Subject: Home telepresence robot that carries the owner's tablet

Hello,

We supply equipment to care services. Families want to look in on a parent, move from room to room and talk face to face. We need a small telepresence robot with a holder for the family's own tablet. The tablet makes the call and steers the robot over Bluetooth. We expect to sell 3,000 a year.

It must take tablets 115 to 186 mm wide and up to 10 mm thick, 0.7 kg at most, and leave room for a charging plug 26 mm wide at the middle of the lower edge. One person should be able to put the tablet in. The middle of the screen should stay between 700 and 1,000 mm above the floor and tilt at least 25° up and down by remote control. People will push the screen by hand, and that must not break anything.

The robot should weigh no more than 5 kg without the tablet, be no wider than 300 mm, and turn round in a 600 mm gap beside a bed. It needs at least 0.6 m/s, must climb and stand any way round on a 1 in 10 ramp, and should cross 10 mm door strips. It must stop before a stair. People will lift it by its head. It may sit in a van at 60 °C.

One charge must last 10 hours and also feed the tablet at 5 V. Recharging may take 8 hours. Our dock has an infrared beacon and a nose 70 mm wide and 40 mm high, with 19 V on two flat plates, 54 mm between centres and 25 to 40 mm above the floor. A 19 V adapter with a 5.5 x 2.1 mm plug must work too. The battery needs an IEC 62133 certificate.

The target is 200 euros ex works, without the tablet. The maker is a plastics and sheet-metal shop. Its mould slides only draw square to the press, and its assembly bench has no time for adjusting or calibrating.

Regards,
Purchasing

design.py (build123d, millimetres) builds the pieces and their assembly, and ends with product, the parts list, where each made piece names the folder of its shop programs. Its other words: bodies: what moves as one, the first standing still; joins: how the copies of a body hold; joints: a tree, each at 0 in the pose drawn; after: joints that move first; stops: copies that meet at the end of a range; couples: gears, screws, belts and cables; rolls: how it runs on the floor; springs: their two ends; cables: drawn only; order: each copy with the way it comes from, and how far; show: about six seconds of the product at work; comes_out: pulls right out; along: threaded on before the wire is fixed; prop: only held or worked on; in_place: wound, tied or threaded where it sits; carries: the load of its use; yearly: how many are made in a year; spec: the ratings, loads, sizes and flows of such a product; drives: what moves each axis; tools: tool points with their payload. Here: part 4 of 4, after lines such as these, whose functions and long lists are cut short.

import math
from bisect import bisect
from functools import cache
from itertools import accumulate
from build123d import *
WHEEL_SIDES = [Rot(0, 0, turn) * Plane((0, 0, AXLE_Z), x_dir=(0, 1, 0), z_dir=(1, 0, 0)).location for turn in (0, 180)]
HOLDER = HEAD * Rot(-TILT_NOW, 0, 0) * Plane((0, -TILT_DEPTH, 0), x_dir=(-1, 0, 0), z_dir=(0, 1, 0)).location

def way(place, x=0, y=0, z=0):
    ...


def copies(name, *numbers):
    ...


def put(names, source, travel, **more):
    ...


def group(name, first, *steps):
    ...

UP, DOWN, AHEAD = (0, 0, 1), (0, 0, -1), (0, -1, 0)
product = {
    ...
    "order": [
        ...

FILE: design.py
        put("@top", UP, 120), put(copies("Root screw", 1, 2, 3, 4), DOWN, 25), put(copies("Cover screw", *range(1, 7)), DOWN, 115),
        put("Battery-1", DOWN, 40), put("Battery hatch-1", DOWN, 20), put(copies("Hatch washer", 1, 2), DOWN, 20), put(copies("Hatch screw", 1, 2), DOWN, 20),
        *[step for k, place in enumerate(WHEEL_SIDES, 1) for step in (
            put(f"Hub-{k}", way(place, z=1), 30), put(f"Set screw-{k}", DOWN, 55),
            group(f"wheel {k}", f"Wheel-{k}", put(f"Tyre-{k}", way(place, z=1), 30)),
            put(f"@wheel {k}", way(place, z=1), 30), *[put(copies(name, 3 * k - 2, 3 * k - 1, 3 * k), way(place, z=1), 25) for name in ("Wheel washer", "Wheel screw")], put(f"Cap-{k}", way(place, z=1), 20))],
        put(["Tablet-1", "Tablet screen-1"], way(HOLDER, y=1), 130),  # or from the front, while the other hand draws one jaw out and the pinion opens both
    ],
    "show": [
        {"move": {"roll": 450, "tilt": -10}, "seconds": 2},
        {"move": {"tilt": 20}, "seconds": 1},
        {"move": {"tilt": -35}, "seconds": 1.5},
        {"move": {"roll": 0, "tilt": 0}, "seconds": 2},
    ],
    "spec": {
        "size": [266, None, None], "grams": 5000, "volts": 11.1, "run_hours": 10,
        "loads": [
            {"joint": "tilt", "newton_metres": 2.2},
            {"on": "Ledge-1", "newtons": 30, "way": way(HOLDER, y=-1)},  # the tablet is pushed home
            {"on": "Head upper-1", "newtons": 55, "way": list(UP)},  # the robot is lifted by its head
        ],
    },
}
